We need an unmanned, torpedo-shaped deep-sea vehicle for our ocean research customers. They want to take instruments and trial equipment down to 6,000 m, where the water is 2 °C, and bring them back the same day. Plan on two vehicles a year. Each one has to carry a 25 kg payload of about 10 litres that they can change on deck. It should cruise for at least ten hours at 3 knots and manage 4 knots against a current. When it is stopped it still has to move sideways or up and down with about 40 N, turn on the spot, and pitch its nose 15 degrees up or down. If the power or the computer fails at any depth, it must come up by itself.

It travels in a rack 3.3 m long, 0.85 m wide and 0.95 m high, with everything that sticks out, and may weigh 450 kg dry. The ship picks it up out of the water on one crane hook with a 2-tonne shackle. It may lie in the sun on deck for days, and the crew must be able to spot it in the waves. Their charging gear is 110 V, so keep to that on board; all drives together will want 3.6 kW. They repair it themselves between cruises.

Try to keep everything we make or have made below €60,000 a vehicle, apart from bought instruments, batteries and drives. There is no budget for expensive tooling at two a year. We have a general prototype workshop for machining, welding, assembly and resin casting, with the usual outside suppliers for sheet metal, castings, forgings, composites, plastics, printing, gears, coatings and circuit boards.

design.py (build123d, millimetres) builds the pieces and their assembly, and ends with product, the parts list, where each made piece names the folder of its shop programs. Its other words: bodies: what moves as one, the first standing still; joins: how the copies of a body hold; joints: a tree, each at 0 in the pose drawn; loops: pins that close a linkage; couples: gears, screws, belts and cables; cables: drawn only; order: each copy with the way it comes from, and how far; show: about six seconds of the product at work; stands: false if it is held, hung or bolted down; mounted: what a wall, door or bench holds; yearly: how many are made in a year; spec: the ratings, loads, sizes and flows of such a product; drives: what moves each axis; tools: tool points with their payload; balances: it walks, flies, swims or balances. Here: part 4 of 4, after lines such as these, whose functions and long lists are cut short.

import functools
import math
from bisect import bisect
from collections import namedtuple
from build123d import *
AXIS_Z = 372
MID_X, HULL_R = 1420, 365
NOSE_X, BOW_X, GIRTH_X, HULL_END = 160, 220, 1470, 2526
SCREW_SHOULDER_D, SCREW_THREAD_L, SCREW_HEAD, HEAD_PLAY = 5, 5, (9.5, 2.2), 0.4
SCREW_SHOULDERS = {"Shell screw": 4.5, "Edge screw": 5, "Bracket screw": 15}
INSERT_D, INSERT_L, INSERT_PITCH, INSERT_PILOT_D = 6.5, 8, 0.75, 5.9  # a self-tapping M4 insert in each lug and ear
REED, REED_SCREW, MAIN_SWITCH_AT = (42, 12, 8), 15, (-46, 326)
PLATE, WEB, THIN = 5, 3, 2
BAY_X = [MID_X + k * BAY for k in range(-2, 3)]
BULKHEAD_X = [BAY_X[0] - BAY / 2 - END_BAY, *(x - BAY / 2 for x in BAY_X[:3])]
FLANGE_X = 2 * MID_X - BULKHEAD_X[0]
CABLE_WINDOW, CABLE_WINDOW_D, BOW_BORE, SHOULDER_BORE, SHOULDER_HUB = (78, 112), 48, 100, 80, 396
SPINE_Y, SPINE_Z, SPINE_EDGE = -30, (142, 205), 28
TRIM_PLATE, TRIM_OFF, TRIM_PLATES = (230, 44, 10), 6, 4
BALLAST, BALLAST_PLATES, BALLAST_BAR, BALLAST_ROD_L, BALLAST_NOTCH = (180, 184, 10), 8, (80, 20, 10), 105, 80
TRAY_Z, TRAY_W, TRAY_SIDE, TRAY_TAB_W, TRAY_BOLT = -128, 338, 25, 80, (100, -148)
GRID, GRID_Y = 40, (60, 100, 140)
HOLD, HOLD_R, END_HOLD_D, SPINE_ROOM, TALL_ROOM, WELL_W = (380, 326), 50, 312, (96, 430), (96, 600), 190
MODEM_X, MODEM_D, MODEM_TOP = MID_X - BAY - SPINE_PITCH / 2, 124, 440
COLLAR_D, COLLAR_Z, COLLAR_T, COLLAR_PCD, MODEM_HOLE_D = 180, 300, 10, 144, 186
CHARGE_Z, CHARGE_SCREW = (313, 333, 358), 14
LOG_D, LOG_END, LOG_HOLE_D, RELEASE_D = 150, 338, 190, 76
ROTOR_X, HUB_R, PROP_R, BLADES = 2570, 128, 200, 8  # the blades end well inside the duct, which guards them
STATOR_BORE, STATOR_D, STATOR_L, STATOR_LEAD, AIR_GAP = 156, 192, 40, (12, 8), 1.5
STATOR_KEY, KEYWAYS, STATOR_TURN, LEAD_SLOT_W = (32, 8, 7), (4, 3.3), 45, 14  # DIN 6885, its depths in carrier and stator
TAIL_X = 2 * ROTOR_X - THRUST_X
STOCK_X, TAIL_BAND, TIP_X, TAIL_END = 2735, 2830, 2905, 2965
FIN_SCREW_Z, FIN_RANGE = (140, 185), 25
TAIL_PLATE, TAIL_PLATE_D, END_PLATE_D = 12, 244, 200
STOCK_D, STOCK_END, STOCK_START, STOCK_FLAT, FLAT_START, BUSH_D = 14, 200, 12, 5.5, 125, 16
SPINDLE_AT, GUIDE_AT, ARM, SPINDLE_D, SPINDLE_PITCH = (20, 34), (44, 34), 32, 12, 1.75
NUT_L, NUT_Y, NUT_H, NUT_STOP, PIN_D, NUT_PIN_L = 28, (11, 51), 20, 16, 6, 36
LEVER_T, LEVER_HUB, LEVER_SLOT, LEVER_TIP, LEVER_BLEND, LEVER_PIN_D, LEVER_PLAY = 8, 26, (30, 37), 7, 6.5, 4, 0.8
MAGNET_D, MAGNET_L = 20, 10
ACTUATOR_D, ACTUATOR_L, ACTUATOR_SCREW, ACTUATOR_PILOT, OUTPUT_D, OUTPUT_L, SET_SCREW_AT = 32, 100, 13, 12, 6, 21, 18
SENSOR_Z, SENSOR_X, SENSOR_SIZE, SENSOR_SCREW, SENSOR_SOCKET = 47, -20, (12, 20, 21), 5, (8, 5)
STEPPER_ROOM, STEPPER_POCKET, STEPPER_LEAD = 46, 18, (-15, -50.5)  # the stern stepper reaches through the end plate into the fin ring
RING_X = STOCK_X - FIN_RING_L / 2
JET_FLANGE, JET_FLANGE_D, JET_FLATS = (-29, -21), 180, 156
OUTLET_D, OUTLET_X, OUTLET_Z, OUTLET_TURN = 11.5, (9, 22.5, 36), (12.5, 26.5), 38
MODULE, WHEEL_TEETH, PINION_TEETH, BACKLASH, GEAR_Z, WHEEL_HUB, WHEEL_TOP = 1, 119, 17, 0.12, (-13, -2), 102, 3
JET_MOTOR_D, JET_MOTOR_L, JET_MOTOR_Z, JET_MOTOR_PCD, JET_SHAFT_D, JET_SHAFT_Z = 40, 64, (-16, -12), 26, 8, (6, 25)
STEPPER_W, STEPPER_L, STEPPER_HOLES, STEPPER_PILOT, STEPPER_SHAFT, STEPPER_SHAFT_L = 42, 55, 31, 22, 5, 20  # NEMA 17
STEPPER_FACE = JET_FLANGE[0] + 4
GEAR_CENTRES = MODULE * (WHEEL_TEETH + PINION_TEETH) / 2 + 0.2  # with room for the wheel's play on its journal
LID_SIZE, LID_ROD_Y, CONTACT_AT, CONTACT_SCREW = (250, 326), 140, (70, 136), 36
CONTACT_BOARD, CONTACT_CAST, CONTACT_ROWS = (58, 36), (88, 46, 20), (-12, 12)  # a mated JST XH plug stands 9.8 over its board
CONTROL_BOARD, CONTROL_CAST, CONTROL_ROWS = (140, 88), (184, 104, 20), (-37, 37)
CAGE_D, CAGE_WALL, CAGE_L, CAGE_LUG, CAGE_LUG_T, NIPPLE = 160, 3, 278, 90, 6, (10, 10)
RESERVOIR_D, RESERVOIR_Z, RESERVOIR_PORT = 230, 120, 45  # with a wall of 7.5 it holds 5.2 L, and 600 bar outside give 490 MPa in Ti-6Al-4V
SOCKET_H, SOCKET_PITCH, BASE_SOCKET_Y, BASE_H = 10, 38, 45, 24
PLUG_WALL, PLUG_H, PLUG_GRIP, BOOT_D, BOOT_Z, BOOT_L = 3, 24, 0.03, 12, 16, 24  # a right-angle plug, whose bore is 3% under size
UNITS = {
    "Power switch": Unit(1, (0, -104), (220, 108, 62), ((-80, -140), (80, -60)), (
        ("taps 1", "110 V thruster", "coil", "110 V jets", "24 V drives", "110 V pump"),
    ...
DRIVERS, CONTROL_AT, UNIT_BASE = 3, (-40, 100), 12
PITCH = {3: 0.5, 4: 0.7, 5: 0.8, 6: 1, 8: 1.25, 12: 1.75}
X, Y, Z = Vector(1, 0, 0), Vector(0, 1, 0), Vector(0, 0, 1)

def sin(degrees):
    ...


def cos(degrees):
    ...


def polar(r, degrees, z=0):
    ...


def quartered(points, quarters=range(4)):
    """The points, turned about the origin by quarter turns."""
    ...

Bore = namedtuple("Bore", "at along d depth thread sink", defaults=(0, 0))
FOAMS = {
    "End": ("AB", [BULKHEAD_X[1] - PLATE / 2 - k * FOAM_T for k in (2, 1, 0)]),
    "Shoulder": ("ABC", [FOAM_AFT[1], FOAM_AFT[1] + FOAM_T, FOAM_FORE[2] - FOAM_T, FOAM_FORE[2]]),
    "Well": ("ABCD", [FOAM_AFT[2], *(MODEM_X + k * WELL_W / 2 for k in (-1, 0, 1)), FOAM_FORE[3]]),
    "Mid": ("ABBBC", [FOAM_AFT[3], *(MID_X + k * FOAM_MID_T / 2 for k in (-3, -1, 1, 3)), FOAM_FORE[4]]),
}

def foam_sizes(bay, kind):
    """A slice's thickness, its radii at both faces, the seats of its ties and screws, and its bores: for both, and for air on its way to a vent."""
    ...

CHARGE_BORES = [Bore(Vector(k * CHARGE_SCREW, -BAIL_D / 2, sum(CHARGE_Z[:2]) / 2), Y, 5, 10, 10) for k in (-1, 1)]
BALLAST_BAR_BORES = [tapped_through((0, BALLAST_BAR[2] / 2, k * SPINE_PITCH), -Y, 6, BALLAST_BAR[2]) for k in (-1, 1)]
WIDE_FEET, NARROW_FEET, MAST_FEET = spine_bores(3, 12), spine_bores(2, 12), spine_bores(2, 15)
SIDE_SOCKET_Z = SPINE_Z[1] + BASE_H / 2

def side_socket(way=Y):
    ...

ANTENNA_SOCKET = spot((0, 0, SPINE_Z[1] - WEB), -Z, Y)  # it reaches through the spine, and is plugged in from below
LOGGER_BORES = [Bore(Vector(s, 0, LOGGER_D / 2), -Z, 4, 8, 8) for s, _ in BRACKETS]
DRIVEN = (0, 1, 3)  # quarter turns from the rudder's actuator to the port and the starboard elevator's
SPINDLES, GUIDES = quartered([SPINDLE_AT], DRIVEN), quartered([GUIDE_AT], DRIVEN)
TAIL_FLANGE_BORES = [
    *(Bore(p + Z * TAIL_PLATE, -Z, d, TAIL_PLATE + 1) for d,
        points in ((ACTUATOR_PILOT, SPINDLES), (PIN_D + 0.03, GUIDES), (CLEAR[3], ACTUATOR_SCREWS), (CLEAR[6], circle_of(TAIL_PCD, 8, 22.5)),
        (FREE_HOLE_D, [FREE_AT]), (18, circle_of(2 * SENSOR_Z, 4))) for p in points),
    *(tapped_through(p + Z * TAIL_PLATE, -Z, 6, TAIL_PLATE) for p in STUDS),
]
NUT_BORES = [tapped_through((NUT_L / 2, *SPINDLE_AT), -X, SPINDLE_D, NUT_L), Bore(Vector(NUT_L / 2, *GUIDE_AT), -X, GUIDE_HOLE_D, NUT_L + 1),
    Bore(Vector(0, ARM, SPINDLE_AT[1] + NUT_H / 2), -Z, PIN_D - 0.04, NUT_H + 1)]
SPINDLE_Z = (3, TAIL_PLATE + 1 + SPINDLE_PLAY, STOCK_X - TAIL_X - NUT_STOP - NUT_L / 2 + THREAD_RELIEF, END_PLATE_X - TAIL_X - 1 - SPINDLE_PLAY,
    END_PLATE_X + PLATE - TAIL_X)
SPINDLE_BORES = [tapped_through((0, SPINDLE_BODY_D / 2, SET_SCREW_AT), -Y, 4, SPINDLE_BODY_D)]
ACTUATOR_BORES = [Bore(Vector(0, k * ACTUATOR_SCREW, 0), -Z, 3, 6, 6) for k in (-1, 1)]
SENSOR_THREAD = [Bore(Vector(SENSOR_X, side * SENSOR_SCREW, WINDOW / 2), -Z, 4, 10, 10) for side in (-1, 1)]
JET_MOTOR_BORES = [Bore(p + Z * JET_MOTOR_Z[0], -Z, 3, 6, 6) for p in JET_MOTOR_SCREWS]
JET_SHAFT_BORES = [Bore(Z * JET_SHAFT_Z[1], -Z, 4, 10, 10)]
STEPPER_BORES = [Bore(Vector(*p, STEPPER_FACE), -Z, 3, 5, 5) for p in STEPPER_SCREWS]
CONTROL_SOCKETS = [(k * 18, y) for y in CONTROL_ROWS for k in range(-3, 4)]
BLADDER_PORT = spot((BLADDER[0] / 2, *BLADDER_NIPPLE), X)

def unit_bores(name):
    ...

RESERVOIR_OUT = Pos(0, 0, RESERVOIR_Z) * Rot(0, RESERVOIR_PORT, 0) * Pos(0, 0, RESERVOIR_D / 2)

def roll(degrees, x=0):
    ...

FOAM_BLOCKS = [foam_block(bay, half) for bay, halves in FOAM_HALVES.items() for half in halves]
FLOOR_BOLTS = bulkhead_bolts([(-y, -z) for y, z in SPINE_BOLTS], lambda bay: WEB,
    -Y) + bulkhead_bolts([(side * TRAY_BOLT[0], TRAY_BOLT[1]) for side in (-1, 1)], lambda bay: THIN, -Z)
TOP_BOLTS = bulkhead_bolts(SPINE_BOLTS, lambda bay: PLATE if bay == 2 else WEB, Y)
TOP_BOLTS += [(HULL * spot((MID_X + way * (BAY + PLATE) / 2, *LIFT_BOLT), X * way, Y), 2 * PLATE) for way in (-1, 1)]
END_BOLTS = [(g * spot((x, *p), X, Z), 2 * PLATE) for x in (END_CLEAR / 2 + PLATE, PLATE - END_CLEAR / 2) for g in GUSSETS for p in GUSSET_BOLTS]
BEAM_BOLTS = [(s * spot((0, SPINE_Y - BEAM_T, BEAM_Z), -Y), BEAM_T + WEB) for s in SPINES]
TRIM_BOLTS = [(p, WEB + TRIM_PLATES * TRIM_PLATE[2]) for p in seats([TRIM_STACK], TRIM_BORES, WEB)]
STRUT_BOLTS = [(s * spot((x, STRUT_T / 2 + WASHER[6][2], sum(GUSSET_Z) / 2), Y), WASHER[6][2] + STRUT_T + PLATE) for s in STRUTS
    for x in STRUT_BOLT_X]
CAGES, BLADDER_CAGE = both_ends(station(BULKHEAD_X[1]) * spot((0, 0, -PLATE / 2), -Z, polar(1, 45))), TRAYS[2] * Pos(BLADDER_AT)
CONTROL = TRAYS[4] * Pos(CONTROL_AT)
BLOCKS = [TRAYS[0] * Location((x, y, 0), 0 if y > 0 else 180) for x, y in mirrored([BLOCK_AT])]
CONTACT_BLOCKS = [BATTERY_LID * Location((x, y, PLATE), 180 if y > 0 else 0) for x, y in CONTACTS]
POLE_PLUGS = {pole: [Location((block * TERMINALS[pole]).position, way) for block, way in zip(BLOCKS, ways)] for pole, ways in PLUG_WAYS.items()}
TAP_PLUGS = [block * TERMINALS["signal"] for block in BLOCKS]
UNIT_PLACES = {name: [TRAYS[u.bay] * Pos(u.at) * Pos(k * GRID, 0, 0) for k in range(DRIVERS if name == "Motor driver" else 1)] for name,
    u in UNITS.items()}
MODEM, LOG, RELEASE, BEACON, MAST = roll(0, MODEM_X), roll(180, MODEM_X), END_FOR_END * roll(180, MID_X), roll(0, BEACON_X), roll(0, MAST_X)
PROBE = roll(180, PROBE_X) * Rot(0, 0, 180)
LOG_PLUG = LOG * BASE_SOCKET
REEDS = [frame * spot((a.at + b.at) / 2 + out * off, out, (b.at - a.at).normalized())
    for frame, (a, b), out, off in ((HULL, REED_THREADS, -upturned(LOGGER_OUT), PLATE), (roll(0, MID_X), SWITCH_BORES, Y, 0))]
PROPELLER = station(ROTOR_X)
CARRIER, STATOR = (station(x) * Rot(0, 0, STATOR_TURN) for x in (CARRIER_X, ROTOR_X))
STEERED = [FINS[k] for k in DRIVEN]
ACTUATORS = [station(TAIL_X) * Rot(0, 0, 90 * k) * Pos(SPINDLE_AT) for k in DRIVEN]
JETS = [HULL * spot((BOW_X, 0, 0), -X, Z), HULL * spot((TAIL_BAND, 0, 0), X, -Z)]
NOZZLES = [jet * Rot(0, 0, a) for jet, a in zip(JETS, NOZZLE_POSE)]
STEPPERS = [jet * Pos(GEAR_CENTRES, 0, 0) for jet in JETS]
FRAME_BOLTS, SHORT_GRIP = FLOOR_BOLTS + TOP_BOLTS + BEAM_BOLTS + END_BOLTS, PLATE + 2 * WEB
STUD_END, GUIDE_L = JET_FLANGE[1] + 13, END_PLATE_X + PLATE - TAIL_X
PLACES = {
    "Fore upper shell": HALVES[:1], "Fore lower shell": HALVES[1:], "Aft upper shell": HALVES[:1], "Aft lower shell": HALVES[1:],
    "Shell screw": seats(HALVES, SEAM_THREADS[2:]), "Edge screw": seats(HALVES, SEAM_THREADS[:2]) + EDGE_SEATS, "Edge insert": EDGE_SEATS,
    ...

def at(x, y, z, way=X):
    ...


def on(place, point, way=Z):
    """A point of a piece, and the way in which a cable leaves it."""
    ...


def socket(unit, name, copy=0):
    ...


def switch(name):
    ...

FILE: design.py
def control_socket(k):
    return on(CONTROL, (*CONTROL_SOCKETS[k], CONTROL_CAST[2] - 5))


def back(points):
    return [(p, -way) for p, way in points[::-1]]


def lane(start, x, y, z):
    """From an upright socket into a lane along the bays, and on to the station x."""
    p, way = start[0], 1 if x > start[0].X else -1
    reach = min(max(60, abs(p.Y - y)), abs(x - p.X))
    return [start, at(p.X + way * reach, y, z, X * way), *([at(x, y, z, X * way)] if abs(x - p.X) > reach + 20 else [])]


def along(start, end, y, z):
    middle = (start[0].X + end[0].X) / 2
    return lane(start, middle, y, z) + back(lane(end, middle, y, z))[1:]


def arch(start, end, z):
    """From one upright socket over to another."""
    span = Vector(end[0].X - start[0].X, end[0].Y - start[0].Y)
    way, r = span.normalized(), min(span.length / 2, AXIS_Z + z - max(start[0].Z, end[0].Z))
    legs = [[end, *([(Vector(end[0].X, end[0].Y, AXIS_Z + z - r), Z)] if AXIS_Z + z - r > end[0].Z + 5 else []),
            at(end[0].X + out.X * r, end[0].Y + out.Y * r, z, out)] for end, out in ((start, way), (end, -way))]
    return legs[0] + back(legs[1])[span.length - 2 * r < 5:]


def past_tanks(start, end, y, z):
    """Along a lane that runs straight through the middle bay, beside reservoir and bladder."""
    half = math.copysign(TANKS_L / 2, end[0].X - start[0].X)
    return lane(start, MID_X - half, y, z) + back(lane(end, MID_X + half, y, z))


def from_tanks(start, end, y, z):
    """Forward out of the middle bay."""
    return lane(start, MID_X - TANKS_L / 2, y, z) + back(lane(end, MID_X - TANKS_L / 2, y, z))[1:]


def from_side(place, way=Y):
    return on(place * side_socket(way), (0, 0, SOCKET_H))


def from_spine(place):
    """From the side socket of a unit on the spine, down round the spine's edge."""
    return [from_side(place), *(on(place, (0, RELEASE_D / 2 + SOCKET_H + 20, SIDE_SOCKET_Z - drop), -Z) for drop in (20, 45))]


def onward(points, route, *rest):
    """The points, and a route on from the last of them."""
    return points[:-1] + route(points[-1], *rest)


def under_tray(x, out, top=0):
    """Out under a tray, and up between it and the foam."""
    outside = (TRAY_W + HOLD[0]) / 4
    return [at(x, out * (outside - 35), -150, Y * out), at(x, out * outside, -115, Z), at(x, out * outside, top, Z)]


def to_stern(start, k, side, target, *rest):
    """Through a window of the aft shoulder bulkhead, past the trim tank and into the motor carrier."""
    y, z = side * (CABLE_WINDOW[0] + 14 * cos(72 * k)), CABLE_WINDOW[1] + 14 * sin(72 * k)
    wall = 2 * MID_X - BULKHEAD_X[1]
    return [*lane(start, wall - 12, y, z), at(wall + 40, y, z), at(wall + CAGE_L - 15, 0.72 * y, 0.72 * z, (1, -y / 300, -z / 300)),
        at(FLANGE_X - 5, *target), *rest]


def to_bow(start, side, k, *rest):
    """Over the batteries' plugs and through a window of the fore shoulder bulkhead."""
    y, z = side * (62 + 2 * k), 113 + 7 * k
    over = [at(BAY_X[0] + way * 75, y, z + 21, -X) for way in (1, -1)]
    return [*lane(start, BULKHEAD_X[2] + 10, y, z), *over, at(BULKHEAD_X[1] + 5, y, z, -X), at(BULKHEAD_X[1] - 60, y, z, -X), *rest]


def boot(plug):
    return on(plug, (BOOT_L, 0, BOOT_Z), X)


def terminal(pole, block):
    return boot(POLE_PLUGS[pole][block])


def contact(block, row):
    return on(CONTACT_BLOCKS[block], (0, CONTACT_ROWS[row], CONTACT_CAST[2]))


def taps(block):
    """From a block's tap plug up and over into the outer row of its contact board."""
    start, end = boot(TAP_PLUGS[block]), contact(block, 0)
    x, y, side = start[0].X, start[0].Y, round(start[1].Y)
    return [start, at(x, y + side * 18, 136, Z), at((x + end[0].X) / 2, y + side * 36, 155.5, Y * side), *back([end])]


def monitor(block):
    """From the inner row, aft under the taps' loop and down through the hatch."""
    start = contact(block, 1)
    x, fore = start[0].X, start[0].X < BAY_X[0]
    y = start[0].Y + math.copysign(6 * fore, start[0].Y)
    over = [at(x + 15, y, 141), *[at(BAY_X[0] + CONTACT_AT[0] + 15, y, 141)] * fore]
    return [start, *over, *back(lane(switch(f"taps {block + 1}"), BULKHEAD_X[2] - 4, y, 130))]


def nipple(k):
    return on(CAGES[k], (0, 0, CAGE_L + NIPPLE[1]))


def to_nipple(k, y, z):
    """From beside a trim tank, round its end and back into its nipple."""
    (end, out), across = nipple(k), Vector(0, y, z)
    return [(end + across, out), (end + across / 2 + out * 38, -across.normalized()), (end, -out)]


def cable(d, finish, points):
    return {"d": d, "finish": finish, "through": [["hull", list(p), list(way)] for p, way in points]}


POWER, DATA, HOSE, PIPE = "orange rubber", "black rubber", "clear", "stainless steel"
BOW_TURN, PROBE_TURN = 460, 1600  # past the trim tank, the leads turn in toward the bow; before the ballast, the probe's turns up
TANKS_L = RESERVOIR_D
ACTUATOR_END, SENSOR_END = TAIL_X - ACTUATOR_L, STOCK_X + SENSOR_X - SENSOR_SIZE[0] / 2 - SENSOR_SOCKET[1]
JET_END, STEPPER_END = JET_MOTOR_Z[0] - JET_MOTOR_L, STEPPER_FACE - STEPPER_L
STATOR_OUT = on(STATOR, (STATOR_LEAD[1] - STATOR_BORE / 2, 0, 0), X)
STATOR_LANE = tuple(polar(-38, STATOR_TURN))[:2]
FROM_MODEM = [on(MODEM, (0, BASE_SOCKET_Y, z), -Z) for z in (SPINE_Z[1] - SOCKET_H, 150)]
FROM_LOG = [boot(LOG_PLUG), at(MODEM_X, -88, -170, Z), at(MODEM_X, -108, -150, -Y), *under_tray(MODEM_X, -1)]
FROM_RELEASE = [from_side(RELEASE), at(MID_X, 66, -199, Z), at(MID_X, 66, -170, Z), at(MID_X, 86, -150, Y), *under_tray(MID_X, 1, -60)]
FROM_PROBE = [from_side(PROBE, X), at(PROBE_TURN, 22, -SIDE_SOCKET_Z, Y), at(PROBE_TURN, 43, -196, Z), at(PROBE_TURN, 43, -170, Z),
    at(PROBE_TURN, 63, -150, Y), *under_tray(PROBE_TURN, 1, -10)]
FROM_BAIL = [on(roll(0, MID_X), (0, 0, z), -Z) for z in (CHARGE_Z[0], 170)]
FROM_MAIN_SWITCH = [on(REEDS[1], (0, 0, REED[2])), at(MID_X + MAIN_SWITCH_AT[0], 14, 310, -Z), at(MID_X + MAIN_SWITCH_AT[0], 14, 180, -Z)]

# Rails. The two-pole contactor in the power switch cuts every drive; the stop switch and an output of the control board lie in series with its coil.
# The main switch enables the converter and the backup battery's output: off, nothing draws; on, the controls start even with that battery flat.
#   110 V, 80 A fused, 61 A with every drive at its peak: four blocks of 7 cells, 50 Ah, in series -> converter (7 A);
#       -> contactor -> thruster driver (30 A), jet driver (2 x 5 A), buoyancy pump (14 A)
#   24 V for drives, 22 A with all at their peak (actuators 3 x 4.5 A, trim pump 6.5 A, steppers 2 x 1 A): converter -> contactor -> three motor drivers
#       in a chain. With the 6 A for control that is 672 W of the converter's 750
#   24 V for control, 6 A: converter -> diode in the backup battery, which takes over if the cells fail and charges with what is left
#       -> computer with its sensors (4.5 A), control board with its two coils (1 A)
#   5 V, 0.3 A: the control board's step-down converter -> its controller, its RS-485 line and the three angle sensors
#   24 V for emergencies, 1 A: the emergency unit's own battery -> release magnet and beacon. Armed by water pressure, it drops the weight
#       on command, when the control board's heartbeat or the 24 V stops, or when its mission timer runs out. The flasher has a cell of its own.
# The power switch guards the cells against short circuit, deep discharge and heat, and reports each cell's voltage, the blocks' temperatures,
# the current and the insulation to the computer by RS-485. The blocks are charged through it, from the socket under the bail.
# Ring motor and its Hall sensors: thruster driver. Both jet motors: jet driver. Both steppers: driver 1. Trim pump and rudder actuator: driver 2.
# Elevator actuators: driver 3. All drivers hang on the control board's RS-485 line.
# Contactor coil, trim valve and heartbeat: the control board's three outputs, each with its fuse. Cell taps: contact boards -> power switch.
# Modem, emergency unit, antenna, navigation unit, Doppler log, depth sensor, water probe, buoyancy pump and a payload: the computer's ports.
# Each lead has a wet-mate plug at one end at least, which passes every hole on its way; straight plugs and cable ties are not drawn
CABLES = [
    *(cable(7, POWER, [terminal("plus", a), *back([terminal("minus", b)])]) for a, b in ((0, 2), (1, 0), (3, 1))),
    *(cable(7, POWER, [terminal(pole, block), *back(lane(switch(pole), BULKHEAD_X[2], y, 118))])
        for pole, block, y in (("plus", 2, -36), ("minus", 3, 36))),
    *(cable(5, "white rubber", taps(k)) for k in range(4)),
    *(cable(4, DATA, monitor(k)) for k in range(4)),
    cable(8, POWER, arch(switch("110 V converter"), socket("Converter", "110 V"), 20)),
    cable(10, POWER, past_tanks(switch("110 V thruster"), socket("Thruster driver", "110 V in"), -168, 80)),
    cable(8, POWER, past_tanks(switch("110 V jets"), socket("Jet driver", "110 V in"), -156, 92)),
    cable(8, POWER, past_tanks(switch("110 V pump"), socket("Buoyancy pump", "110 V"), -166, 62)),
    cable(8, POWER, onward(FROM_BAIL, from_tanks, switch("110 V charger"), 0, 116)),
    cable(4, DATA, past_tanks(switch("enable"), socket("Backup battery", "enable"), -116, 102)),
    cable(6, POWER, past_tanks(socket("Converter", "24 V control"), socket("Backup battery", "24 V converter"), 30, 80)),
    cable(6, POWER, arch(socket("Backup battery", "24 V computer"), socket("Computer", "24 V"), 70)),
    cable(6, POWER, along(socket("Backup battery", "24 V control"), control_socket(0), -20, 105)),
    cable(10, POWER, arch(socket("Converter", "24 V drives"), switch("24 V converter"), 25)),
    cable(10, POWER, past_tanks(switch("24 V drives"), socket("Motor driver", "24 V in"), -142, 100)),
    *(cable(9, POWER, arch(socket("Motor driver", "24 V on", k), socket("Motor driver", "24 V in", k + 1), 0)) for k in range(DRIVERS - 1)),
    cable(5, DATA, arch(control_socket(1), socket("Motor driver", "24 V on", DRIVERS - 1), 20)),
    cable(5, DATA, arch(control_socket(2), socket("Thruster driver", "bus in"), 10)),
    cable(5, DATA, arch(socket("Thruster driver", "bus on"), socket("Jet driver", "bus"), 15)),
    cable(5, DATA, along(socket("Computer", "control"), control_socket(3), 150, 105)),
    cable(5, DATA, past_tanks(switch("monitor"), socket("Computer", "monitor"), 44, 66)),
    cable(5, DATA, past_tanks(switch("coil"), control_socket(7), 30, 98)),
    cable(4, DATA, arch(socket("Trim valve", "coil"), control_socket(8), -20)),
    cable(5, DATA, past_tanks(socket("Emergency unit", "computer"), socket("Computer", "emergency"), 174, 40)),
    cable(5, DATA, onward(from_spine(BEACON), past_tanks, socket("Emergency unit", "beacon"), 100, 128)),
    cable(4, DATA, past_tanks(socket("Emergency unit", "heartbeat"), control_socket(9), 174, 92)),
    cable(5, DATA, onward(FROM_RELEASE, from_tanks, socket("Emergency unit", "release"), 174, 20)),
    cable(6, DATA, onward(FROM_MODEM, past_tanks, socket("Computer", "modem"), 46, 112)),
    cable(6, DATA, onward(FROM_LOG, past_tanks, socket("Computer", "log"), -100, 116)),
    cable(6, DATA, past_tanks(socket("Navigation unit", "computer"), socket("Computer", "navigation"), 174, 74)),
    cable(5, DATA, past_tanks(socket("Depth sensor", "computer"), socket("Computer", "depth"), 174, 57)),
    cable(5, DATA, arch(socket("Buoyancy pump", "computer"), socket("Computer", "pump"), 72)),
    cable(5, DATA, onward(FROM_PROBE, arch, socket("Computer", "probe"), 10)),
    cable(5, DATA, [on(MAST * ANTENNA_SOCKET, (0, 0, SOCKET_H)), *along(on(MAST, (0, 0, 160), -Z), socket("Computer", "antenna"), 60, 110)]),
    cable(6, DATA, arch(socket("Trim pump", "24 V"), socket("Motor driver", "24 V motor 2", 1), 32)),
    cable(10, POWER, to_stern(socket("Thruster driver", "110 V motor"), 3, -1, STATOR_LANE, at(ROTOR_X - 32, *STATOR_LANE), *back([STATOR_OUT]))),
    *(cable(6, DATA, to_stern(socket("Motor driver", *source), k, side, tuple(p)[:2], at(ACTUATOR_END, p.X, p.Y))) for source, k, side,
        p in zip((("24 V motor 1", 1), ("24 V motor 1", 2), ("24 V motor 2", 2)), (2, 0, 3), (1, -1, 1), SPINDLES)),
    *(cable(4, DATA, to_stern(control_socket(10 + n), k, side, tuple(p)[:2], at(SENSOR_END, p.X, p.Y))) for n,
        (k, side, p) in enumerate(zip((1, 1, 0), (1, -1, 1), quartered([(0, SENSOR_Z)], DRIVEN)))),
    cable(6, POWER, to_stern(socket("Jet driver", "110 V stern"), 2, -1, (-8, 6), at(ACTUATOR_END, 0, 0), at(TAIL_X + TAIL_PLATE, 0, 0),
        at(TAIL_BAND + JET_END - 40, -11, -12), at(TAIL_BAND + JET_END, -11, -12))),
    cable(4, DATA, to_stern(socket("Motor driver", "24 V motor 1"), 4, -1, (-21, -40), at(TAIL_X + TAIL_PLATE + 4, -21, -40),
        at(RING_X - 4, *STEPPER_LEAD), at(TAIL_BAND + STEPPER_END, *STEPPER_LEAD))),
    cable(6, POWER, to_bow(socket("Jet driver", "110 V bow"), -1, 1, at(BOW_TURN, -75, 60, (-1, 0.2, -0.4)), at(BULKHEAD_X[0], -30, 10, (-1, 0.4, -0.2)),
        at(BOW_X - JET_END, 0, 0, -X))),
    cable(4, DATA, to_bow(socket("Motor driver", "24 V motor 2"), 1, 2, at(BOW_TURN, 45, 85, (-1, -0.1, -0.3)), at(BULKHEAD_X[0], 15, 35, -X),
        at(BOW_X - STEPPER_END, 0, GEAR_CENTRES, -X))),
    cable(4, DATA, to_bow(switch("stop switch"), 1, 0, at(BOW_TURN, 75, 55, (-1, -0.1, -0.4)), at(BULKHEAD_X[0], 38, 10, -X),
        *back([on(REEDS[0], (0, 0, REED[2]))]))),
    cable(4, DATA, onward(FROM_MAIN_SWITCH, from_tanks, switch("main switch"), 14, 126)),
    cable(10, HOSE, to_bow(socket("Trim pump", "hose tank"), -1, 0, *to_nipple(0, -48, 88))),
    cable(10, HOSE, arch(socket("Trim pump", "hose valve"), socket("Trim valve", "hose pump"), 42)),
    cable(10, HOSE, [*to_stern(socket("Trim valve", "hose tank"), 4, 1, (0, 0))[:-2], *to_nipple(1, 78, 68)]),
    cable(6, PIPE, [on(UNIT_PLACES["Oil reservoir"][0] * RESERVOIR_OUT, (0, 0, NIPPLE[1])), at(MID_X + 135, -85, 95, (1, -0.5, 0)),
        *back([socket("Buoyancy pump", "hose reservoir")])]),
    cable(8, HOSE, [on(BLADDER_CAGE * BLADDER_PORT, (0, 0, CAGE_WALL + NIPPLE[1])), at(MID_X + 170, 21, 92, -Y), at(MID_X + 195, -64, 92, -Y),
        *back([socket("Buoyancy pump", "hose bladder")])]),
]

# ---------------------------------------------------------------- the product


def named(name, which=slice(None)):
    every = [f"{name}-{k + 1}" for k in range(len(PLACES[name]))]
    return every[which] if isinstance(which, slice) else [every[k] for k in which]


def one(name, k=0):
    return f"{name}-{k + 1}"


def share(names, k, parts):
    """The k-th of so many equal runs of each piece's copies."""
    return [copy for name in names for n in [len(PLACES[name]) // parts] for copy in named(name, slice(k * n, k * n + n))]


def put(name, way=Z, travel=40, which=slice(None), own=True, then=None):
    """Steps that bring copies in from a way of their own (or the vehicle's), or round a corner; those that come the same way share a step."""
    steps = {}
    for copy in named(name, which):
        place = PLACES[name][int(copy.rpartition("-")[2]) - 1] if own else Location()
        moves = [way * travel, then] if then else [way]
        steps.setdefault(tuple(tuple(round(v, 5) + 0 for v in on(place, (0, 0, 0), move)[1]) for move in moves), []).append(copy)
    return [{"put": names, **({"path": [list(m) for m in moves]} if then else {"from": list(moves[0]), "travel": travel})} for moves,
        names in steps.items()]


def bring(name, way, travel, which=slice(None), then=None):
    return put(name, way, travel, which, False, then)


def together(names, way, travel):
    return [{"put": names, "from": list(way), "travel": travel}]


def group(name, steps, way, travel):
    return [{"group": name, "steps": steps}, *together(["@" + name], way, travel)]


def bolts_in(bolts, way=Z, own=True, then=X * 450):
    """These of the frame's bolts, short and long, each brought in from the side and then into its hole."""
    which = lambda name: [k for k, place in enumerate(PLACES[name]) if any(place is p for p, _ in bolts)]
    return [step for name in ("Frame bolt", "Lifting bolt") for step in put(name, way, 27, which(name), own, then)]


def nuts_of(bolts):
    first = next(k for k, bolt in enumerate(FRAME_BOLTS + TRIM_BOLTS + STRUT_BOLTS) if bolt is bolts[0])
    return slice(first, first + len(bolts))


def nuts_in(bolts, then=X * 450):
    return put("Frame nut", Z, 16, nuts_of(bolts), then=then)


def bolted(bolts, then=X * 450):
    return bolts_in(bolts, then=then) + nuts_in(bolts, then)


def stowed(names, place, width=0):
    """Let down beside the spine and the modem's collar, pushed in over the tray's side and set down: units come out again with the frame whole."""
    y = place.position.Y
    aside = max(44, COLLAR_D / 2 + 5 - abs(y) + width / 2)
    return [{"put": names, "path": [[0, 0, TRAY_SIDE + 2], [0, math.copysign(aside, y), 0], [0, 0, 520]]}]


def unit_steps(name):
    """The reservoir passes only with the port bearer drawn."""
    width = RESERVOIR_D if name == "Oil reservoir" else UNITS[name].size[1]
    return stowed(named(name) + (named(name + " shaft") if name in PUMPS else []), UNIT_PLACES[name][0], width)


def cast_round(insert, cast, k, name, place):
    """The silicone is moulded over its insert, and the two go in as one block."""
    steps = [{"put": [one(insert, k)]}, *put(cast, travel=250, which=[k])]
    return [{"group": f"{name} {k + 1}", "steps": steps}, *stowed([f"@{name} {k + 1}"], place)]


def stacked(block):
    """A block is screwed together on the bench and lifts off as one; an end block is screwed to its bulkhead."""
    names = [one(name, next(k for k, p in enumerate(PLACES[name]) if p is place)) for name, place in block]
    tip, up = (on(block[0][1], (0, 0, 0), way)[1] for way in (Z, Y))
    tied = lambda k: [step for n, travel in ((0, 260), (2, 30), (4, 30)) for step in together(names[k + n:][:2], tip, travel)]
    if block[0][0] == "End foam A":
        slices = [{"put": [name], "path": [list(tip * 10), list(up * 400)]} for name in names[1::-1]]
        nuts = [{"put": [name], "from": [0, math.copysign(1, place.position.Y), 0], "travel": 200} for name,
            (_, place) in zip(names[-2:], block[-2:])]
        return slices + nuts + tied(2)
    steps = [{"put": names[:1]}, *(step for name in names[1:-6] for step in together([name], -tip, 20))]
    return group(f"block of {names[0]}", steps + tied(-6), up, 470)


def jet_steps(k, way, nozzle, lid):
    half = lambda name, travel=40: together(share([name], k, 2), way, travel)
    motors = [{"put": [one("Jet housing", k)]}, *together(share(["Jet motor", "Jet motor shaft"], k, 2), -way, 80), *half("Jet motor screw")]
    motors += [*together(share(["Stepper", "Stepper shaft"], k, 2), -way, 40), *half("Stepper screw"), *half("Nozzle pinion"),
        *put("Pinion set screw", which=[k])]
    steps = group(f"jet {k + 1}", motors, way, 120) + half("Stud sleeve") + half("Stud washer") + put("Stud nut", which=slice(4 * k, 4 * k + 4))
    for name in ("Nozzle wheel", "Suction plate", "Suction screw", "Impeller", "Impeller screw"):
        steps += half(name, 60)
    return steps + put(nozzle, travel=80) + put(lid, travel=60) + half("Nozzle screw", 160)


BULKHEADS = [("Bay bulkhead", 0), ("Mid bulkhead", 0), ("Mid bulkhead", 1), ("Bay bulkhead", 1), ("Shoulder bulkhead", 1)]
PUMPS = ("Trim pump", "Buoyancy pump")


def spindle_steps(k):
    """The levers hang on the nut's pin until the stock is passed through them."""
    lever = [{"put": [one("Lever", 2 * k + 1)]}, *put("Lever magnet", which=[k])]
    steps = [{"put": [one("Spindle nut", k)]}, *put("Nut pin", which=[k]), *put("Lever", -Z, 20, [2 * k])]
    steps += group(f"lever {k + 1}", lever, on(STEERED[k], (0, 0, 0))[1], 30) + bring("Spindle", -X, 80, [k])
    return group(f"spindle {k + 1}", steps, X, 180)


THRUSTER_STEPS = [
    {"put": ["Motor carrier-1"]},
    *bring("Bearing ring", X, 120, [0]), *put("Stator key", X, 20), *bring("Stator", X, 100),
    *group("hub", [{"put": ["Propeller hub-1"]}, *bring("Rotor", X, 80), *put("Rotor pin")], X, 120),
    *bring("Bearing ring", X, 60, [1]), *put("Ring screw"), *put("Blade", X), *put("Blade screw", travel=90),
    *bring("Tail flange", X, 40), *put("Tail screw"), *bring("Stern flange", -X, 20), *put("Carrier screw"),
    *put("Front spindle bush"), *bring("Guide rod", X, 40),
    *(step for k in range(3) for step in together([one("Actuator", k), one("Actuator shaft", k)], -X, 200)), *put("Actuator screw"),
    *(step for k in range(3) for step in spindle_steps(k)), *put("Spindle set screw", travel=15),
    *put("Tail stud", travel=30), *bring("Tail spacer", X, 220),
    *group("fin ring", [{"put": ["Fin ring-1"]}, *put("Stock bush", travel=20), *put("Ring spacer", travel=70)], X, 130),
    *put("Rudder stock", travel=320), *put("Elevator stock", travel=100), *put("Lever pin"),
    *put("Angle sensor", -X, 20, then=Z * 150), *put("Sensor screw", travel=60),
    *group("end plate", [{"put": ["End plate-1"]}, *put("Rear spindle bush")], X, 70), *bring("Jet spacer", X, 70),
    *jet_steps(1, X, "Stern nozzle", "Tail tip"),
    *put("Tail fairing", travel=220), *put("Fairing screw"),
]

ORDER = [
    {"put": ["Shoulder bulkhead-1"]},
    *(step for k, (name, n) in enumerate(BULKHEADS) for step in bring("Spine web", X, 40, [k]) + bring(name, X, 40, [n])),
    *put("Grommet", travel=12), *bring("Beam", -X, 1450, [0]), *bolted(BEAM_BOLTS[:5], None),
    *put("Doppler log"), *put("Release magnet"), *put("Water probe"), *put("Spine screw", which=slice(0, 6)),
    *bring("Ballast bar", -Y, 400), *put("Ballast rod"),
    *bring("Signal plug", Z, 30, [4]),
    *put("Tray", travel=550), *bolted(FLOOR_BOLTS),
    *(step for k in range(TRIM_PLATES) for step in put("Trim plate", Y, 400, [k])), *bring("Frame nut", -Y, 400, nuts_of(TRIM_BOLTS)),
    *put("Trim bolt", travel=200),
    *put("Trim tank"), *put("Tank cage", travel=320), *put("Tray washer", which=slice(0, 4)), *put("Cage bolt", which=slice(0, 4)),
    *put("Tray nut", travel=12, which=slice(0, 4)),

    *put("Gusset", -X, 60), *bolts_in(END_BOLTS[:4], X, False, Z * 450), *bolts_in(END_BOLTS[4:12], -X, False, Z * 450), *nuts_in(END_BOLTS[:12]),
    *put("Spine web", travel=250, which=slice(5, None)),
    *group("lifting gear", [{"put": ["Lifting web-1"]}, *put("Bail", Y), *put("Charge socket", Y), *put("Socket screw"), *put("Main switch"),
        *put("Reed screw", which=[2, 3])], Z, 250), *bolted(TOP_BOLTS),
    *bring("Beam", -X, 1450, [1]), *bolted(BEAM_BOLTS[5:], None),
    *put("Modem deck", travel=120), *put("Deck screw", travel=15), *put("Modem", travel=120),
    *together(["Beacon-1", "Beacon head-1"], Z, 40), *group("mast", [{"put": ["Mast-1"]}, *put("Antenna", -Z, 270)], Z, 40),
    *put("Spine screw", which=slice(6, None)), *put("Mast screw"),
    {"group": "bladder", "steps": [{"put": ["Oil bladder-1"]}, *put("Bladder cage", travel=260)]}, *stowed(["@bladder"], BLADDER_CAGE),
    *put("Tray washer", which=slice(4, 8)), *put("Cage bolt", which=slice(4, 8)), *put("Tray nut", travel=12, which=slice(4, 8)),
    *bring("Bow bulkhead", -X, 40), *bolted(END_BOLTS[12:16]),
    *group("thruster", THRUSTER_STEPS, X, 60), *bolted(END_BOLTS[16:]),
    *(step for k in range(4) for step in cast_round("Cell stack", "Battery cast", k, "battery", BLOCKS[k])),
    *put("Battery lid", Z, 12, then=Y * 500), *put("Lid rod", travel=280),
    *(step for name in ("Power plug", "Return plug") for which, side in (([0, 2], -1), ([1, 3], 1))
        for step in bring(name, Z, SOCKET_H + 2, which, Y * side * 400)), *put("Signal plug", which=slice(0, 4)),
    *(step for k in range(4) for step in cast_round("Contact board", "Contact cast", k, "contacts", CONTACT_BLOCKS[k])),
    *put("Contact sleeve"), *put("Contact washer"), *put("Contact screw"),
    *cast_round("Control board", "Control cast", 0, "controller", CONTROL),
    *put("Control sleeve"), *put("Tray washer", which=slice(8, None)), *put("Control bolt"), *put("Tray nut", travel=25, which=slice(8, None)),
    *(step for name in UNITS for step in unit_steps(name)),
    *put("Unit screw", travel=250), *bring("Bearer", -X, 1450),
    *put("Bow stud", travel=30), *put("Stud nut", travel=20, which=slice(8, None)), *bring("Bow spacer", -X, 160),
    *jet_steps(0, -X, "Bow nozzle", "Nose core"), *put("Nose cone", travel=100), *put("Nose screw"),
    *group("starboard rail", [{"put": ["Side rail-1"]}, *put("Reed switch"), *put("Reed screw", which=[0, 1])], Y, 300),
    *put("Side rail", Y, 300, [1]), *put("Rail screw"), *put("Rail bolt"), *put("Rail washer", travel=14), *put("Rail nut", travel=14),
    *put("Strut", travel=80), *put("Strut washer"), *put("Strut bolt"), *nuts_in(STRUT_BOLTS, None), *put("Edge insert", travel=20),
    *(step for block in FOAM_BLOCKS for step in stacked(block)), *put("Foam washer", travel=260), *put("Foam screw", travel=320),
    *(step for k in range(BALLAST_PLATES) for step in put("Ballast plate", travel=200, which=[k])), *put("Ballast washer"), *put("Ballast nut"),
    *(step for name in ("Fore lower", "Aft lower", "Fore upper", "Aft upper") for step in put(name + " shell", travel=480)), *put("Shell screw"),
    *put("Edge screw", travel=20), *put("Key plate", travel=10),
    *(step for k in (0, 2, 1, 3) for step in bring("Duct segment", X, 450, [k])), *put("Duct screw"),
    *put("Fin", travel=120), *put("Fin screw"),
    *group("guard", [{"put": ["Guard foot-1"]}, *put("Guard post"), *put("Fore guard blade"), *put("Aft guard blade"), *put("Guard hoop")], Z, 160),
    *put("Guard screw", travel=170),
    *put("Fore logger bracket", -Y), *put("Aft logger bracket", -Y), *put("Bracket screw"), *put("Logger", -Z), *put("Logger screw"),
    *put("Drop weight", -Z),
]


def threads(bores):
    return [{"male": False, "d": b.d, "pitch": PITCH[b.d], "from": list(b.at), "to": list(b.at + b.along * b.thread)} for b in bores if b.thread]


def male_thread(d, pitch, length):
    return {"male": True, "d": d, "pitch": pitch, "from": [0, 0, 0], "to": [0, 0, -length]}


def bought(name, finish, grams=None, bores=(), material=None):
    entry = {"bought": name, "finish": finish, "grams": grams, "threads": threads(bores), "material": material}
    return {key: value for key, value in entry.items() if value}


def standard(name):
    """All are A4, and each screw that has no locking nut has a locking patch."""
    return {"bought": name, "finish": "stainless steel", "material": "stainless steel 316"}


TITANIUM, STAINLESS, ACETAL, NYLON = "titanium grade 2", "stainless steel 316", "acetal (POM)", "PA12"
YELLOW, BLACK = "#f5d312 paint", "#121214 plastic"
FOAM_STOCK = "syntactic foam board, 0.54 kg/L, rated for 6000 m"
SLICES = {f"{bay} foam {kind}": foam_sizes(bay, kind) for bay, (kinds, _) in FOAMS.items() for kind in kinds}
MADE = [
    ("ABS", YELLOW, ["Fore upper shell", "Fore lower shell", "Aft upper shell", "Aft lower shell"]),
    ("PP", "#c8302a plastic", list(SLICES)),
    (TITANIUM, "titanium", ["Bow bulkhead", "Shoulder bulkhead", "Bay bulkhead", "Mid bulkhead", "Stern flange", "Spine web", "Beam"]),
    (TITANIUM, "titanium", ["Lifting web", "Bail", "Gusset", "Tray", "Side rail", "Battery lid", "Motor carrier", "Tail flange", "End plate"]),
    (TITANIUM, "titanium", ["Bow spacer", "Tail spacer", "Ring spacer", "Flood spacer", "Jet spacer"]),
    (TITANIUM, "titanium", ["Spindle", "Lever", "Rudder stock", "Elevator stock", "Bearer", "Modem deck", "Ballast bar"]),
    (STAINLESS, "stainless steel", ["Guard foot", "Guard post", "Guard hoop", "Fore guard blade", "Aft guard blade", "Key plate",
        "Nozzle pinion", "Trim plate", "Ballast plate"]),
    (STAINLESS, "#404448 paint", ["Suction plate"]),
    ("mild steel S235", "#26282a paint", ["Drop weight"]),
    (ACETAL, BLACK, ["Bow nozzle", "Stern nozzle", "Propeller hub", "Fin ring"]),
    (ACETAL, "white plastic", ["Nozzle wheel", "Nose core", "Spindle nut"]),
    ("phenolic laminate", "#3a2a1e plastic", ["Bearing ring"]),
    ("ABS", YELLOW, ["Tail tip"]),
    ("acrylic", "#c4c8b4 plastic", ["Mast"]),
    (NYLON, YELLOW, ["Nose cone", "Tail fairing"]),
    (NYLON, "#121214 paint", ["Duct segment", "Strut", "Fin"]),
    (NYLON, "#9a9da0 paint", ["Blade"]),
    (NYLON, "#d8d8cc plastic", ["Jet housing", "Impeller", "Tank cage", "Bladder cage", "Fore logger bracket", "Aft logger bracket"]),
    ("silicone", "clear", ["Battery cast", "Contact cast", "Control cast"]),
    ("FR4", "green", ["Contact board", "Control board"]),
]
PIECES = {name: {"folder": name.lower().replace(" ", "_"), "material": material, "finish": finish} for material, finish, names in MADE
    for name in names}
PIECES["Spindle"]["threads"] = [{"male": True, "d": SPINDLE_D, "pitch": SPINDLE_PITCH, "from": [0, 0, SPINDLE_Z[2]], "to": [0, 0, SPINDLE_Z[3]]},
    *threads(SPINDLE_BORES)]
PIECES["Spindle nut"]["threads"] = threads(NUT_BORES)
PIECES["Tail flange"]["threads"] = threads(TAIL_FLANGE_BORES)
PIECES["Ballast bar"]["threads"] = threads(BALLAST_BAR_BORES)
for name, sizes in SLICES.items():
    PIECES[name] |= {"stock": FOAM_STOCK} | ({"threads": threads(sizes.bores)} if threads(sizes.bores) else {})

RING_MOTOR = "frameless outer-rotor torque motor 110 V 1.4 kW 30 N m, cast in resin, with Hall sensors"
ACTUATOR = "brushless gear motor 24 V 60 W 28:1 1.5 N m, cast, runs wet"
JET_MOTOR = "brushless servo motor 110 V 220 W 0.7 N m, cast, runs wet"
STEPPER = "stepper motor NEMA 17 24 V 0.45 N m with multi-turn absolute encoder, cast, runs wet"
BEACON_MODEM = "acoustic modem and USBL transponder 24 V 10 W, 6000 m"
UNIT_TYPES = {
    "Power switch": ("battery switch 110 V 80 A with fuses, two-pole contactor, cell balancing, insulation monitor, RS-485 port and protection against low voltage and heat, cast", "#5a5e62 plastic", 2400),
    "Converter": ("DC converter 110 V to 24 V 750 W, 95%, with enable input, cast", "#8c9094 plastic", 1700),
    "Navigation unit": ("inertial navigation unit 24 V 12 W, 6000 m", "#2848a0 paint", 3200),
    "Depth sensor": ("depth sensor 24 V 0.5 W, 0 to 6000 m, RS-422", "titanium", 450),
    "Emergency unit": ("watchdog and release timer with its own protected lithium battery 24 V 3 Ah, thermistor and pressure switch, cast", "#d87018 plastic", 750),
    "Oil reservoir": ("oil reservoir 5.2 L: Ti-6Al-4V sphere 230 x 7.5 for 600 bar outside, with saddle and dip tube, holding 0.2 L", "titanium", 6300),
    "Buoyancy pump": ("radial piston pump 700 bar with valves and 110 V 700 W motor, cast", "#c8ccd0 paint", 3000),
    "Backup battery": ("lithium-titanate battery 24 V 5 Ah with charger, diode, fuse, enable input, protection and thermistor, cast", "#d87018 plastic", 2600),
    "Computer": ("embedded computer 24 V 30 W with Ethernet and serial ports, cast", "#8c9094 plastic", 1900),
    "Trim pump": ("gear pump with brushless motor 24 V 60 W, cast", "#c8ccd0 paint", 1200),
    "Trim valve": ("solenoid valve 2/2, normally shut, 24 V 8 W, cast", "#303234 plastic", 400),
    "Motor driver": ("motor driver, two channels, 24 V 15 A, passes 30 A on, RS-485, cast", "#e080d8 plastic", 650),
    "Jet driver": ("brushless motor driver, two channels, 110 V 8 A each, RS-485, cast", "#e080d8 plastic", 700),
    "Thruster driver": ("brushless motor driver 110 V 40 A, RS-485, cast", "#e080d8 plastic", 1800),
}
PIECES |= {name: bought(*kind, unit_bores(name)) for name, kind in UNIT_TYPES.items()}
PIECES |= {name + " shaft": bought(UNIT_TYPES[name][0], "stainless steel", 80) for name in PUMPS}
PIECES |= {
    "Stator": bought(RING_MOTOR, "#7a4a22 plastic", 2300), "Rotor": bought(RING_MOTOR, "#404448 plastic", 1600),
    "Actuator": bought(ACTUATOR, "#303234 plastic", 360, ACTUATOR_BORES), "Actuator shaft": bought(ACTUATOR, "stainless steel", 9),
    "Jet motor": bought(JET_MOTOR, "#303234 plastic", 380, JET_MOTOR_BORES),
    "Jet motor shaft": bought(JET_MOTOR, "stainless steel", 30, JET_SHAFT_BORES),
    "Stepper": bought(STEPPER, "#303234 plastic", 430, STEPPER_BORES), "Stepper shaft": bought(STEPPER, "stainless steel", 7),
    "Angle sensor": bought("magnetoresistive angle sensor 5 V for a ring magnet, with wet-mate socket, cast", "#303234 plastic", 9, SENSOR_THREAD),
    "Modem": bought("acoustic modem with USBL head 24 V 40 W, flange mount, 6000 m", BLACK, 5200, WIDE_FEET),
    "Beacon": bought(BEACON_MODEM, "#f0eee0 plastic", 1100, NARROW_FEET), "Beacon head": bought(BEACON_MODEM, "#77746a plastic", 100),
    "Antenna": bought("GPS and radio antenna 24 V 3 W with self-powered LED flasher and wet-mate socket, cast", "#c4c8b4 plastic", 110),
    "Water probe": bought("oxygen and turbidity probe 24 V 2 W, 6000 m", "#303234 plastic", 1300, NARROW_FEET),
    "Doppler log": bought("Doppler velocity log 600 kHz 24 V 8 W, 6000 m", "#2848a0 paint", 4500, WIDE_FEET),
    "Release magnet": bought("permanent holding magnet 800 N with release coil 24 V 12 W, on a stem, cast", "stainless steel", 2600, NARROW_FEET),
    "Logger": bought("self-contained conductivity and temperature logger with its own memory, 6000 m", "stainless steel", 280, LOGGER_BORES),
    "Reed switch": bought("latching magnetic reed switch 24 V 1 A, cast", "#c0281e plastic", 8),
    "Main switch": bought("latching magnetic reed switch, two-pole, 24 V 1 A, cast", "#c0281e plastic", 8),
    "Power plug": bought("right-angle wet-mate plug, one pole, size 20, 100 A, with locking sleeve, 6000 m", "#c0281e rubber", 32, material="rubber CR"),
    "Return plug": bought("right-angle wet-mate plug, one pole, size 18, 100 A, with locking sleeve, 6000 m", "black rubber", 28, material="rubber CR"),
    "Signal plug": bought("right-angle wet-mate plug, ten poles, size 12, keyed, with locking sleeve, 6000 m", "black rubber", 15, material="rubber CR"),
    "Cell stack": bought("lithium-polymer pouch cells 7S 26 V 50 Ah with fuse link, balancing leads and thermistor", "#c4c6c8 plastic", 7600),
    "Trim tank": bought("flexible polyurethane tank 5 L, half full of trim fluid of 1.8 kg/L", "#e8e4d0 plastic", 4600, material="TPU"),
    "Oil bladder": bought("flexible polyurethane tank 5 L, filled with 4.9 L of oil", "#303234 plastic", 4400, material="TPU"),
    "Stock bush": bought("flanged polymer bush 14 x 16 x 12", "#8c9094 plastic", 1, material="PTFE"),
    "Front spindle bush": bought("flanged polymer bush 10 x 12 x 10", "#8c9094 plastic", 1, material="PTFE"),
    "Rear spindle bush": bought("flanged polymer bush 6 x 8 x 6", "#8c9094 plastic", 1, material="PTFE"),
    "Guide rod": bought(f"ground shaft {PIN_D} h6 x {GUIDE_L:.0f}", "stainless steel", material=STAINLESS),
    "Lever magnet": bought(f"samarium-cobalt ring magnet {MAGNET_D} x {STOCK_D} x {MAGNET_L}, diametric, epoxy-coated", "#303234 plastic", 13),
    "Stator key": standard("parallel key DIN 6885 A 8 x 7 x 32"),
    "Stud sleeve": standard("spacer sleeve 6.4 x 10 x 8"),
    "Foam washer": standard("heavy washer DIN 7349 5.3 x 15 x 2"),
    "Lever pin": standard(f"spring pin ISO 8752 {LEVER_PIN_D} x {LEVER_HUB}"),
    "Nut pin": standard(f"grooved pin ISO 8742 {PIN_D} x {NUT_PIN_L}"),  # its grooves are not drawn
    "Contact sleeve": standard(f"spacer sleeve 4.2 x 7 x {CONTACT_CAST[2]}"),
    "Control sleeve": standard(f"spacer sleeve 5.3 x 8 x {CONTROL_CAST[2]}"),
    "Grommet": bought(f"rubber grommet for a hole of {CABLE_WINDOW_D} in sheet of {PLATE}", "black rubber", material="rubber EPDM"),
    "Edge insert": standard(f"self-tapping threaded insert M4, {INSERT_D} x {INSERT_L}")
        | {"threads": [male_thread(INSERT_D, -INSERT_PITCH, INSERT_L), *threads([Bore(Vector(), -Z, 4, INSERT_L, INSERT_L)])]},
    **{name: standard(f"button-head shoulder screw M4 x {SCREW_THREAD_L}, shoulder {SCREW_SHOULDER_D} x {length}")
        | {"threads": [male_thread(4, PITCH[4], SCREW_THREAD_L)]} for name, length in SCREW_SHOULDERS.items()},
    "Charge socket": bought("wet-mate socket 110 V 10 A with dummy plug, flange mount, 6000 m", "black rubber", 60, CHARGE_BORES),
}
PIECES |= {name: standard(size) for name, size in {
    "Foam screw": "ISO4762 M5x60", "Deck screw": "ISO4762 M5x10", "Ballast rod": f"ROD M6x{BALLAST_ROD_L}", "Ballast washer": "ISO7089 M6",
    "Ballast nut": "ISO7040 M6", "Rail bolt": "ISO10642 M5x20", "Rail washer": "ISO7089 M5", "Rail nut": "ISO7040 M5",
    "Rail screw": "ISO10642 M5x12", "Frame bolt": "ISO4762 M6x20", "Lifting bolt": "ISO4762 M6x25",
    "Short tie": "ROD M6x205", "Long tie": "ROD M6x245", "Tie washer": "ISO7089 M6", "Tie nut": "ISO7040 M6",
    "Trim bolt": "ISO4762 M6x55", "Mast screw": "ISO4762 M6x16", "Socket screw": "ISO4762 M5x12", "Strut washer": "ISO7089 M6",
    "Stud washer": "ISO7089 M6", "Tray washer": "ISO7089 M5", "Contact washer": "ISO7089 M4", "Frame nut": "ISO7040 M6",
    "Strut bolt": "ISO4762 M6x30", "Spine screw": "ISO4762 M6x12", "Guard screw": "ISO4762 M5x20", "Logger screw": "ISO4762 M4x16",
    "Reed screw": "ISO4762 M4x12", "Lid rod": "ROD M5x260", "Contact screw": "ISO4762 M4x25",
    "Control bolt": "ISO4762 M5x30", "Cage bolt": "ISO4762 M5x20", "Tray nut": "ISO7040 M5", "Unit screw": "ISO4762 M5x10",
    "Carrier screw": "ISO4762 M8x20", "Rotor pin": "ISO2338 6x20", "Ring screw": "ISO10642 M4x16", "Blade screw": "ISO10642 M5x20",
    "Duct screw": "TAPPING 4.2x25", "Tail screw": "ISO4762 M6x25", "Actuator screw": "ISO4762 M3x16", "Spindle set screw": "ISO4026 M4x5",
    "Pinion set screw": "ISO4026 M3x5", "Sensor screw": "ISO4762 M4x55", "Fin screw": "ISO10642 M4x16", "Fairing screw": "ISO10642 M4x25",
    "Bow stud": "ROD M6x160", "Tail stud": "ROD M6x210", "Stud nut": "ISO7040 M6", "Jet motor screw": "ISO4762 M3x8",
    "Impeller screw": "ISO4762 M4x12", "Suction screw": "TAPPING 2.9x13", "Stepper screw": "ISO4762 M3x8", "Nose screw": "ISO10642 M4x16",
    "Nozzle screw": "ISO4762 M4x70",
}.items()}

FIN_NAMES = ("rudder", "port elevator", "starboard elevator")
FIN_COPIES = ((0, 2), (1,), (3,))
TIPS = ("bow", "stern")
BODIES = {"hull": [], "propeller": [c for name in ("Rotor", "Propeller hub", "Rotor pin", "Bearing ring", "Ring screw", "Blade", "Blade screw")
        for c in named(name)]}
JOINTS, DRIVES, COUPLES, LOOPS = [], [], [], []


def joint(name, parts, place, kind="hinge", way=Z, **more):
    origin, axis = on(place, (0, 0, 0), way)
    BODIES[name] = parts
    JOINTS.append({"name": name, "type": kind, "on": "hull", "moves": name, "at": list(origin), "axis": list(axis), **more})


def drive(name, by, rated, peak, speed):
    DRIVES.append({"joint": name, "by": by, "rated": rated, "peak": peak, "speed": speed, "brake": False})


joint("propeller", BODIES["propeller"], PROPELLER)
# 3 m/s at 450 rpm; 4 knots ask 15 N m. With no help from the fins, 107 N m of righting moment hold that to 8 degrees of heel, the rated torque to 16
# and the peak to 34; under way the fins take back the swirl, and the elevators, set against each other, trim the rest
drive("propeller", ["Stator-1", "Rotor-1"], 30, 60, 2700)
STROKE = ARM * sin(FIN_RANGE) / cos(FIN_RANGE)
for k, fin in enumerate(FIN_NAMES):
    blades = [c for n in FIN_COPIES[k] for c in share(["Fin", "Fin screw"], n, 4)]
    joint(fin, [one("Elevator stock", k - 1) if k else "Rudder stock-1", *blades, *share(["Lever", "Lever pin", "Lever magnet"], k, 3)], STEERED[k],
        range=[-FIN_RANGE, FIN_RANGE])
    joint(fin + " nut", share(["Spindle nut", "Nut pin"], k, 3), STEERED[k] * Pos(0, *SPINDLE_AT), "slide", X, range=[-STROKE - 0.5, STROKE + 0.5])
    joint(fin + " spindle", share(["Spindle", "Spindle set screw", "Actuator shaft"], k, 3), ACTUATORS[k])
    pin, axis = on(STEERED[k], (0, ARM, SPINDLE_AT[1]))
    LOOPS.append({"between": [fin, fin + " nut"], "type": "slot", "at": list(pin), "axis": list(axis),
            "along": list(on(STEERED[k], (0, 0, 0), Y)[1])})
    COUPLES.append({"follows": fin + " spindle", "drive": fin + " nut", "ratio": -360 / SPINDLE_PITCH,
            "between": [one("Spindle", k), one("Spindle nut", k)]})
    drive(fin, [one("Actuator", k), one("Actuator shaft", k)], 12, 20, 15)  # 1.3 and 2.2 N m on the spindle; the wash at 3 m/s asks 7
for k, tip in enumerate(TIPS):
    cap = ["Stern nozzle-1", "Tail tip-1"] if k else ["Bow nozzle-1", "Nose core-1", "Nose cone-1", *named("Nose screw")]
    joint(tip + " nozzle", cap + share(["Nozzle wheel", "Nozzle screw"], k, 2), JETS[k])
    joint(tip + " pinion", share(["Nozzle pinion", "Pinion set screw", "Stepper shaft"], k, 2), STEPPERS[k])
    joint(tip + " jet pump", share(["Impeller", "Impeller screw", "Jet motor shaft"], k, 2), JETS[k])
    COUPLES.append({"follows": tip + " pinion", "drive": tip + " nozzle", "ratio": -WHEEL_TEETH / PINION_TEETH,
            "between": [one("Nozzle pinion", k), one("Nozzle wheel", k)]})
    drive(tip + " nozzle", [one("Stepper", k), one("Stepper shaft", k)], 2.3, 2.8, 60)  # the running pump asks 1.3 N m, 1.8 with the coat worn off
    drive(tip + " jet pump", [one("Jet motor", k), one("Jet motor shaft", k)], 0.7, 1.4, 18000)
for name, rated in zip(PUMPS, (0.2, 2)):
    joint(name.lower(), named(name + " shaft"), UNIT_PLACES[name][0])
    drive(name.lower(), [one(name), one(name + " shaft")], rated, 2 * rated, 18000)

GUARD_PARTS = [*named("Guard post"), "Fore guard blade-1", "Aft guard blade-1"]
JOINS = [
    ["Bail-1", "Lifting web-1", "weld"],  # TIG, under argon
    *([part, ring, "weld"] for part in GUARD_PARTS for ring in ("Guard foot-1", "Guard hoop-1")),  # TIG
    ["Key plate-1", "Fore upper shell-1", "glue"],
    *([c, host, "press"] for name in ("Power plug", "Return plug", "Signal plug")
        for c, host in zip(named(name), [*named("Cell stack"), "Doppler log-1"])),
    *([rod, "Tail flange-1", "glue"] for rod in named("Guide rod")),
    ["Drop weight-1", "Release magnet-1", "magnet"],
    *([cast, insert, "overmould"] for a, b in (("Battery cast", "Cell stack"), ("Contact cast", "Contact board"), ("Control cast", "Control board"))
        for cast, insert in zip(named(a), named(b))),
    *([c, host, "press"] for name, host in (("Stock bush", "Fin ring-1"), ("Front spindle bush", "Tail flange-1"),
        ("Rear spindle bush", "End plate-1")) for c in named(name)),
    *([c, one(kind + " cast", k // each), "press"] for kind, each in (("Contact", 2), ("Control", 4)) for k, c in enumerate(named(kind + " sleeve"))),
    *([c, host, "press"] for a, b in (("Nut pin", "Spindle nut"), ("Lever pin", "Lever")) for c, host in zip(named(a), named(b))),
    *([magnet, lever, "glue"] for magnet, lever in zip(named("Lever magnet"), named("Lever", slice(1, None, 2)))),
]

JET_IN, JET_OUT = (0, 26, JET_FLANGE[1]), Vector(OUTLET_X[0], 75, OUTLET_Z[0]).rotate(Axis.Z, OUTLET_TURN)

product = {
    "name": "PreToS pressure-tolerant deep-sea vehicle",
    "yearly": 2,
    "pieces": PIECES,
    "bodies": BODIES,
    "joins": JOINS,
    "joints": JOINTS,
    "loops": LOOPS,
    "couples": COUPLES,
    "drives": DRIVES,
    # An estimate. The tray's aft half has room for 10 L; 25 kg of that size weigh 14.8 kg in water, and take the place of eight ballast plates below
    "tools": [{"on": "Tray-4", "at": [BAY_X[3] + GRID, 0, AXIS_Z + TRAY_Z], "payload_kg": 25}],
    "balances": True,
    "stands": False,
    "mounted": ["Bail-1"],  # it swims free; out of the water it hangs by the bail or lies in a cradle
    "cables": CABLES,
    "order": ORDER,
    "show": [
        {"move": {"propeller": -720, "rudder": FIN_RANGE}, "seconds": 1.2, "steady": True},
        {"move": {"propeller": -1440, "rudder": -FIN_RANGE, "port elevator": FIN_RANGE, "starboard elevator": -FIN_RANGE}, "seconds": 1.2,
        "steady": True},
        {"move": {"propeller": -2160, "rudder": 0, "port elevator": -FIN_RANGE, "starboard elevator": FIN_RANGE, "trim pump": 720}, "seconds": 1.2,
        "steady": True},
        {"move": {"propeller": -2520, "port elevator": 0, "starboard elevator": 0, "buoyancy pump": 720}, "seconds": 0.8},
        {"move": {"bow nozzle": 360, "stern nozzle": 360, "bow jet pump": 1440, "stern jet pump": 1440}, "seconds": 2, "steady": True},
    ],
    "spec": {
        "size": [TAIL_END, 2 * HULL_R, None],
        "grams": 400000,
        "volts": 110,
        "watts": 3600,
        "flows": [
            {"of": "water", "bar": 0.3, "in": list(on(jet, JET_IN)[0]), "out": list(on(nozzle, JET_OUT)[0]), "bore": 10}
            for jet, nozzle in zip(JETS, NOZZLES)
        ],
    },
}
